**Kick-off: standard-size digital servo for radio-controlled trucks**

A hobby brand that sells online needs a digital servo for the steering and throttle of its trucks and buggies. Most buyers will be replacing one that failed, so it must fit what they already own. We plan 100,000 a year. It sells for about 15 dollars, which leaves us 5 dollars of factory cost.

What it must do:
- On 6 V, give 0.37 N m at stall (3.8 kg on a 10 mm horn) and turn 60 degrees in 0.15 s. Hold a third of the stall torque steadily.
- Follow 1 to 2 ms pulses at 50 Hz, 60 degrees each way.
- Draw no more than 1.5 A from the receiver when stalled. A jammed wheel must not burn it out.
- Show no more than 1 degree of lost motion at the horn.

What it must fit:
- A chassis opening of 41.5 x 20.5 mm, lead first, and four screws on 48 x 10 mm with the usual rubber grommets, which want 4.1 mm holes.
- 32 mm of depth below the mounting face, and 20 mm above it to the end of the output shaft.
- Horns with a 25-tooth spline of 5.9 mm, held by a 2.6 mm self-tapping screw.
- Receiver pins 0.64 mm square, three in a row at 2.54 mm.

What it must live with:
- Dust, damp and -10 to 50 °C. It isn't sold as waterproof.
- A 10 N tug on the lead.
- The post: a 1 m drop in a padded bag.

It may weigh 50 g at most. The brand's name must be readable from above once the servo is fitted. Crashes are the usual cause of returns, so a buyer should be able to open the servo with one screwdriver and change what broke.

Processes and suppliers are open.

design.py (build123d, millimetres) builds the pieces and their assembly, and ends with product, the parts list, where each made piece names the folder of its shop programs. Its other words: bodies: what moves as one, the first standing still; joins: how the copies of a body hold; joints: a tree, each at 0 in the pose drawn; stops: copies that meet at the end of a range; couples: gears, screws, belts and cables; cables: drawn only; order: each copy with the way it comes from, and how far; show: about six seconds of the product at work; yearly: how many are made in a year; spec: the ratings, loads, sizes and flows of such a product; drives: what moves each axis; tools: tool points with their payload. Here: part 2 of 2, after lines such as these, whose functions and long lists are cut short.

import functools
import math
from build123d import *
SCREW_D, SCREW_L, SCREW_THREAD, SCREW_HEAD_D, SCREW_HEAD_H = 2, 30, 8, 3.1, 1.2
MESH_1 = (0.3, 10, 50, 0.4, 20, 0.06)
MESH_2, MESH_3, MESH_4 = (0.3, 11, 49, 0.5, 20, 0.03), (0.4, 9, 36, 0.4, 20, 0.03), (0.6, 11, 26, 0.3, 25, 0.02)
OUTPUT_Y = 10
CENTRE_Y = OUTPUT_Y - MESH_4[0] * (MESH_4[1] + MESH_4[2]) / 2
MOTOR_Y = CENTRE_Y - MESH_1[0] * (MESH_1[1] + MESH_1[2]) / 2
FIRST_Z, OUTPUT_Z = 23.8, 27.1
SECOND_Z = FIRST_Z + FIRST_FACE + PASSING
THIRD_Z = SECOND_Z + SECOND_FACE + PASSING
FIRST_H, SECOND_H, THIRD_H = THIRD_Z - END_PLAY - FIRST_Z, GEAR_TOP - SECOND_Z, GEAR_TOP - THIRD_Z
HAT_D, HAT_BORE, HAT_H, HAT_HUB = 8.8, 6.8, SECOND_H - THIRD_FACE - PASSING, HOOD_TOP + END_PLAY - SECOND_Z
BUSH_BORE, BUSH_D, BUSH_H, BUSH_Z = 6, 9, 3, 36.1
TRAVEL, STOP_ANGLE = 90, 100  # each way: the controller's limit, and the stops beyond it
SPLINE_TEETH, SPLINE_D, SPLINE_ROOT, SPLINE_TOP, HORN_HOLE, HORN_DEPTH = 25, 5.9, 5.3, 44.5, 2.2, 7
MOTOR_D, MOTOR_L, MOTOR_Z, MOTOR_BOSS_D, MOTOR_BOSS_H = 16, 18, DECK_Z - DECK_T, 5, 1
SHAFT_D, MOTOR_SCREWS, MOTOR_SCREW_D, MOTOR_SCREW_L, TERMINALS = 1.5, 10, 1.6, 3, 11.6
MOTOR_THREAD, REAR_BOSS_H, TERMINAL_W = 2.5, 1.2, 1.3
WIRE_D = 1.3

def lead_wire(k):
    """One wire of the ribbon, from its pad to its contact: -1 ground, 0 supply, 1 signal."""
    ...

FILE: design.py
MOTOR = "brushed DC motor 16 x 18, 6 V, 15000 rpm, 2.6 mN m and 0.9 A at stall"
POTENTIOMETER = "servo potentiometer 5k, 11 mm square, 220 degrees, with long solder legs"
SERVO_PLUG = "JR servo plug, 3 crimp sockets at 2.54 mm, 3 A"
BLACK = "#2a2b2e plastic"
ABOVE, BELOW = [0, 0, 1], [0, 0, -1]

product = {
    "name": "Standard digital RC servo",
    "yearly": 100000,
    "pieces": {
        "Middle case": {"folder": "middle_case", "material": "PBT-GF30", "finish": BLACK},
        "Top cover": {"folder": "top_cover", "material": "PBT-GF30", "finish": BLACK},
        "Bottom cover": {"folder": "bottom_cover", "material": "PBT-GF30", "finish": BLACK},
        "Label": {"folder": "label", "material": "PET", "finish": "#1f48b4 plastic"},
        "Output bush": {"folder": "output_bush", "material": "sintered bronze", "finish": "bronze"},
        "Output gear": {"folder": "output_gear", "material": "PA6-GF30", "finish": "black plastic"},
        "Third gear": {"folder": "third_gear", "material": "PA6-GF30", "finish": "black plastic"},
        "Second gear": {"folder": "second_gear", "material": "acetal (POM)", "finish": "white plastic"},
        "First gear": {"folder": "first_gear", "material": "acetal (POM)", "finish": "white plastic"},
        "Motor pinion": {"folder": "motor_pinion", "material": "brass C360", "finish": "brass"},
        "Board": {"folder": "board", "material": "FR4", "finish": "green plastic"},
        "Grommet": {"folder": "grommet", "material": "rubber NBR", "finish": "black rubber"},
        "Centre pin": {"bought": "hardened and ground needle roller 1.5 x 15.8, 60 HRC", "material": "bearing steel 100Cr6", "finish": "steel", "grams": 0.22},
        "Short pin": {"bought": "hardened and ground dowel pin 1.2 x 11, 60 HRC", "material": "bearing steel 100Cr6", "finish": "steel", "grams": 0.1},
        "Output bearing": {"bought": "shielded ball bearing MR106ZZ, 6 x 10 x 3", "material": "bearing steel 100Cr6", "finish": "steel", "grams": 0.7},
        "Motor screw": {"bought": "ISO7045 M1.6x3"},  # bought with a dry thread-locking patch
        "Case screw": {"bought": "thread-forming pan head screw for plastics 2 x 30", "material": "steel", "finish": "zinc steel", "grams": 0.7,
                       "threads": [{"male": True, "d": SCREW_D, "pitch": -0.6, "from": [0, 0, SCREW_THREAD - SCREW_L], "to": [0, 0, -SCREW_L]}]},
        "Motor": {"bought": MOTOR, "material": "steel", "finish": "zinc steel", "grams": 16.5,
                  "threads": [{"male": False, "d": MOTOR_SCREW_D, "pitch": 0.35, "from": [way * MOTOR_SCREWS / 2, 0, 0], "to": [way * MOTOR_SCREWS / 2, 0, -MOTOR_THREAD]} for way in (-1, 1)]},
        "Motor rotor": {"bought": MOTOR, "material": "steel", "finish": "steel", "grams": 0.3},
        "Potentiometer": {"bought": POTENTIOMETER, "material": "PBT-GF30", "finish": "black plastic", "grams": 1.3},
        "Potentiometer shaft": {"bought": POTENTIOMETER, "material": "acetal (POM)", "finish": "black plastic", "grams": 0.3},
        "Plug housing": {"bought": SERVO_PLUG, "material": "PA6", "finish": BLACK, "grams": 0.3},
        "Socket contact": {"bought": SERVO_PLUG, "material": "phosphor bronze", "finish": "gold", "grams": 0.08},
    },
    "bodies": {
        "frame": ["Middle case-1"],
        "output": ["Output gear-1", "Output bearing-1", "Potentiometer shaft-1"],
        "third gear": ["Third gear-1"],
        "second gear": ["Second gear-1"],
        "first gear": ["First gear-1"],
        "rotor": ["Motor rotor-1", "Motor pinion-1"],
    },
    "joins": [
        ["Motor pinion-1", "Motor rotor-1", "press"],
        ["Output bush-1", "Top cover-1", "press"],
        ["Output bearing-1", "Output gear-1", "press"],
        ["Centre pin-1", "Middle case-1", "press"],
        ["Short pin-1", "Middle case-1", "press"],
        ["Potentiometer-1", "Middle case-1", "snap"],
        ["Board-1", "Motor-1", "solder"],
        ["Board-1", "Potentiometer-1", "solder"],
        ["Label-1", "Top cover-1", "glue"],  # self-adhesive
    ],
    "joints": [
        {"name": "output", "type": "hinge", "on": "frame", "moves": "output", "at": [0, OUTPUT_Y, BUSH_Z], "axis": ABOVE, "range": [-TRAVEL, TRAVEL]},
        {"name": "third gear", "type": "hinge", "on": "frame", "moves": "third gear", "at": [0, CENTRE_Y, THIRD_Z + THIRD_H / 2], "axis": ABOVE},
        {"name": "second gear", "type": "hinge", "on": "frame", "moves": "second gear", "at": [0, MOTOR_Y, SECOND_Z + HAT_H], "axis": ABOVE},
        {"name": "first gear", "type": "hinge", "on": "frame", "moves": "first gear", "at": [0, CENTRE_Y, FIRST_Z + FIRST_H / 2], "axis": ABOVE},
        {"name": "rotor", "type": "hinge", "on": "frame", "moves": "rotor", "at": [0, MOTOR_Y, MOTOR_Z], "axis": ABOVE},
    ],
    "stops": [{"joint": "output", "at": way * STOP_ANGLE, "between": ["Output gear-1", "Top cover-1"]} for way in (-1, 1)],
    "couples": [
        {"follows": "third gear", "drive": "output", "ratio": -MESH_4[2] / MESH_4[1], "between": ["Third gear-1", "Output gear-1"]},
        {"follows": "second gear", "drive": "third gear", "ratio": -MESH_3[2] / MESH_3[1], "between": ["Second gear-1", "Third gear-1"]},
        {"follows": "first gear", "drive": "second gear", "ratio": -MESH_2[2] / MESH_2[1], "between": ["First gear-1", "Second gear-1"]},
        {"follows": "rotor", "drive": "first gear", "ratio": -MESH_1[2] / MESH_1[1], "between": ["Motor pinion-1", "First gear-1"]},
    ],
    # 2.6 mN m x 211 x 0.68 at stall, a third of it steadily; 15000 rpm / 211, less 6% for the gears' drag
    "drives": [{"joint": "output", "by": ["Motor-1", "Motor rotor-1"], "rated": 0.125, "peak": 0.37, "speed": 400, "brake": False}],
    # The payload is the stall pull on a horn of 10 mm, which the user fits; a third of it is held steadily
    "tools": [{"on": "Output gear-1", "at": [0, OUTPUT_Y, SPLINE_TOP], "payload_kg": 3.8}],
    # Supply: 4.8 to 6 V, 1.2 A at most, from the receiver by the red and black wires to J1. It feeds the H-bridge (Q1 to Q4) and U2.
    # Logic: 3.3 V, 10 mA, from U2, for the controller U1 and the potentiometer.
    # Motor: 0.9 A at stall from the H-bridge; its terminals are soldered into the board at M1.
    # Potentiometer: its three legs are soldered into the board at RV1; its wiper goes to U1's converter input.
    # Command: pulses of 1 to 2 ms at 50 Hz by the white wire to J1, and through a divider to U1, for 60 degrees each way.
    # Limits: U1 clips any longer or shorter pulse to 90 degrees and brakes on the way there, so the lug stays 10 degrees off its stops.
    # Dead time: between forward, reverse and brake U1 holds both outputs low for 10 microseconds, while the high side turns off.
    # Overload: after 2 s of drive without movement U1 cuts the duty to a third, the rated 0.3 A and 0.6 W, until the output moves again.
    "cables": [{"d": WIRE_D, "finish": finish, "through": lead_wire(k)} for k, finish in ((-1, "black plastic"), (0, "#e8322e plastic"), (1, "white plastic"))],
    "order": [
        {"put": ["Middle case-1"]},
        {"put": ["Centre pin-1", "Short pin-1"], "from": ABOVE, "travel": 15},
        {"put": ["Potentiometer-1", "Potentiometer shaft-1"], "from": BELOW, "travel": 35},
        {"group": "drive", "steps": [
            {"put": ["Motor-1", "Motor rotor-1"]},
            {"put": ["Motor pinion-1"], "from": ABOVE, "travel": 6}]},
        {"put": ["@drive"], "from": BELOW, "travel": 30},
        {"put": ["Motor screw-1", "Motor screw-2"], "from": ABOVE, "travel": 16},
        {"put": ["Board-1"], "from": BELOW, "travel": 8},  # then two terminals and three legs are soldered, on its open side
        {"put": ["Grommet-1"], "from": BELOW, "travel": 8},  # it is slid onto the lead before that is soldered to the board
        {"put": ["First gear-1"], "from": ABOVE, "travel": 16},
        {"put": ["Second gear-1"], "from": ABOVE, "travel": 14},
        {"group": "wheel", "steps": [
            {"put": ["Output gear-1"]},
            {"put": ["Output bearing-1"], "from": BELOW, "travel": 8}]},
        {"put": ["@wheel"], "from": ABOVE, "travel": 14},
        {"put": ["Third gear-1"], "from": ABOVE, "travel": 18},  # then teeth and pins are greased
        {"group": "cover", "steps": [
            {"put": ["Top cover-1"]},
            {"put": ["Output bush-1"], "from": BELOW, "travel": 16}]},
        {"put": ["@cover"], "from": ABOVE, "travel": 22},
        {"put": ["Bottom cover-1"], "from": BELOW, "travel": 8},
        {"put": [f"Case screw-{n}" for n in (1, 2, 3, 4)], "from": BELOW, "travel": 34},
        {"put": ["Label-1"], "from": ABOVE, "travel": 10},
        # The plug comes crimped on the lead, and arrives with the board
        {"put": ["Plug housing-1", "Socket contact-1", "Socket contact-2", "Socket contact-3"], "from": ABOVE, "travel": 10},
    ],
    "show": [
        {"move": {"output": 60}, "seconds": 1},
        {"move": {"output": -60}, "seconds": 1.5},
        {"move": {"output": TRAVEL}, "seconds": 1.5},
        {"move": {"output": -TRAVEL}, "seconds": 1.5},
        {"move": {"output": 0}, "seconds": 1},
    ],
    "spec": {
        "grams": 44,
        "volts": 6,
        "watts": 6,
        "loads": [{"joint": "output", "newton_metres": 0.37}],
    },
}
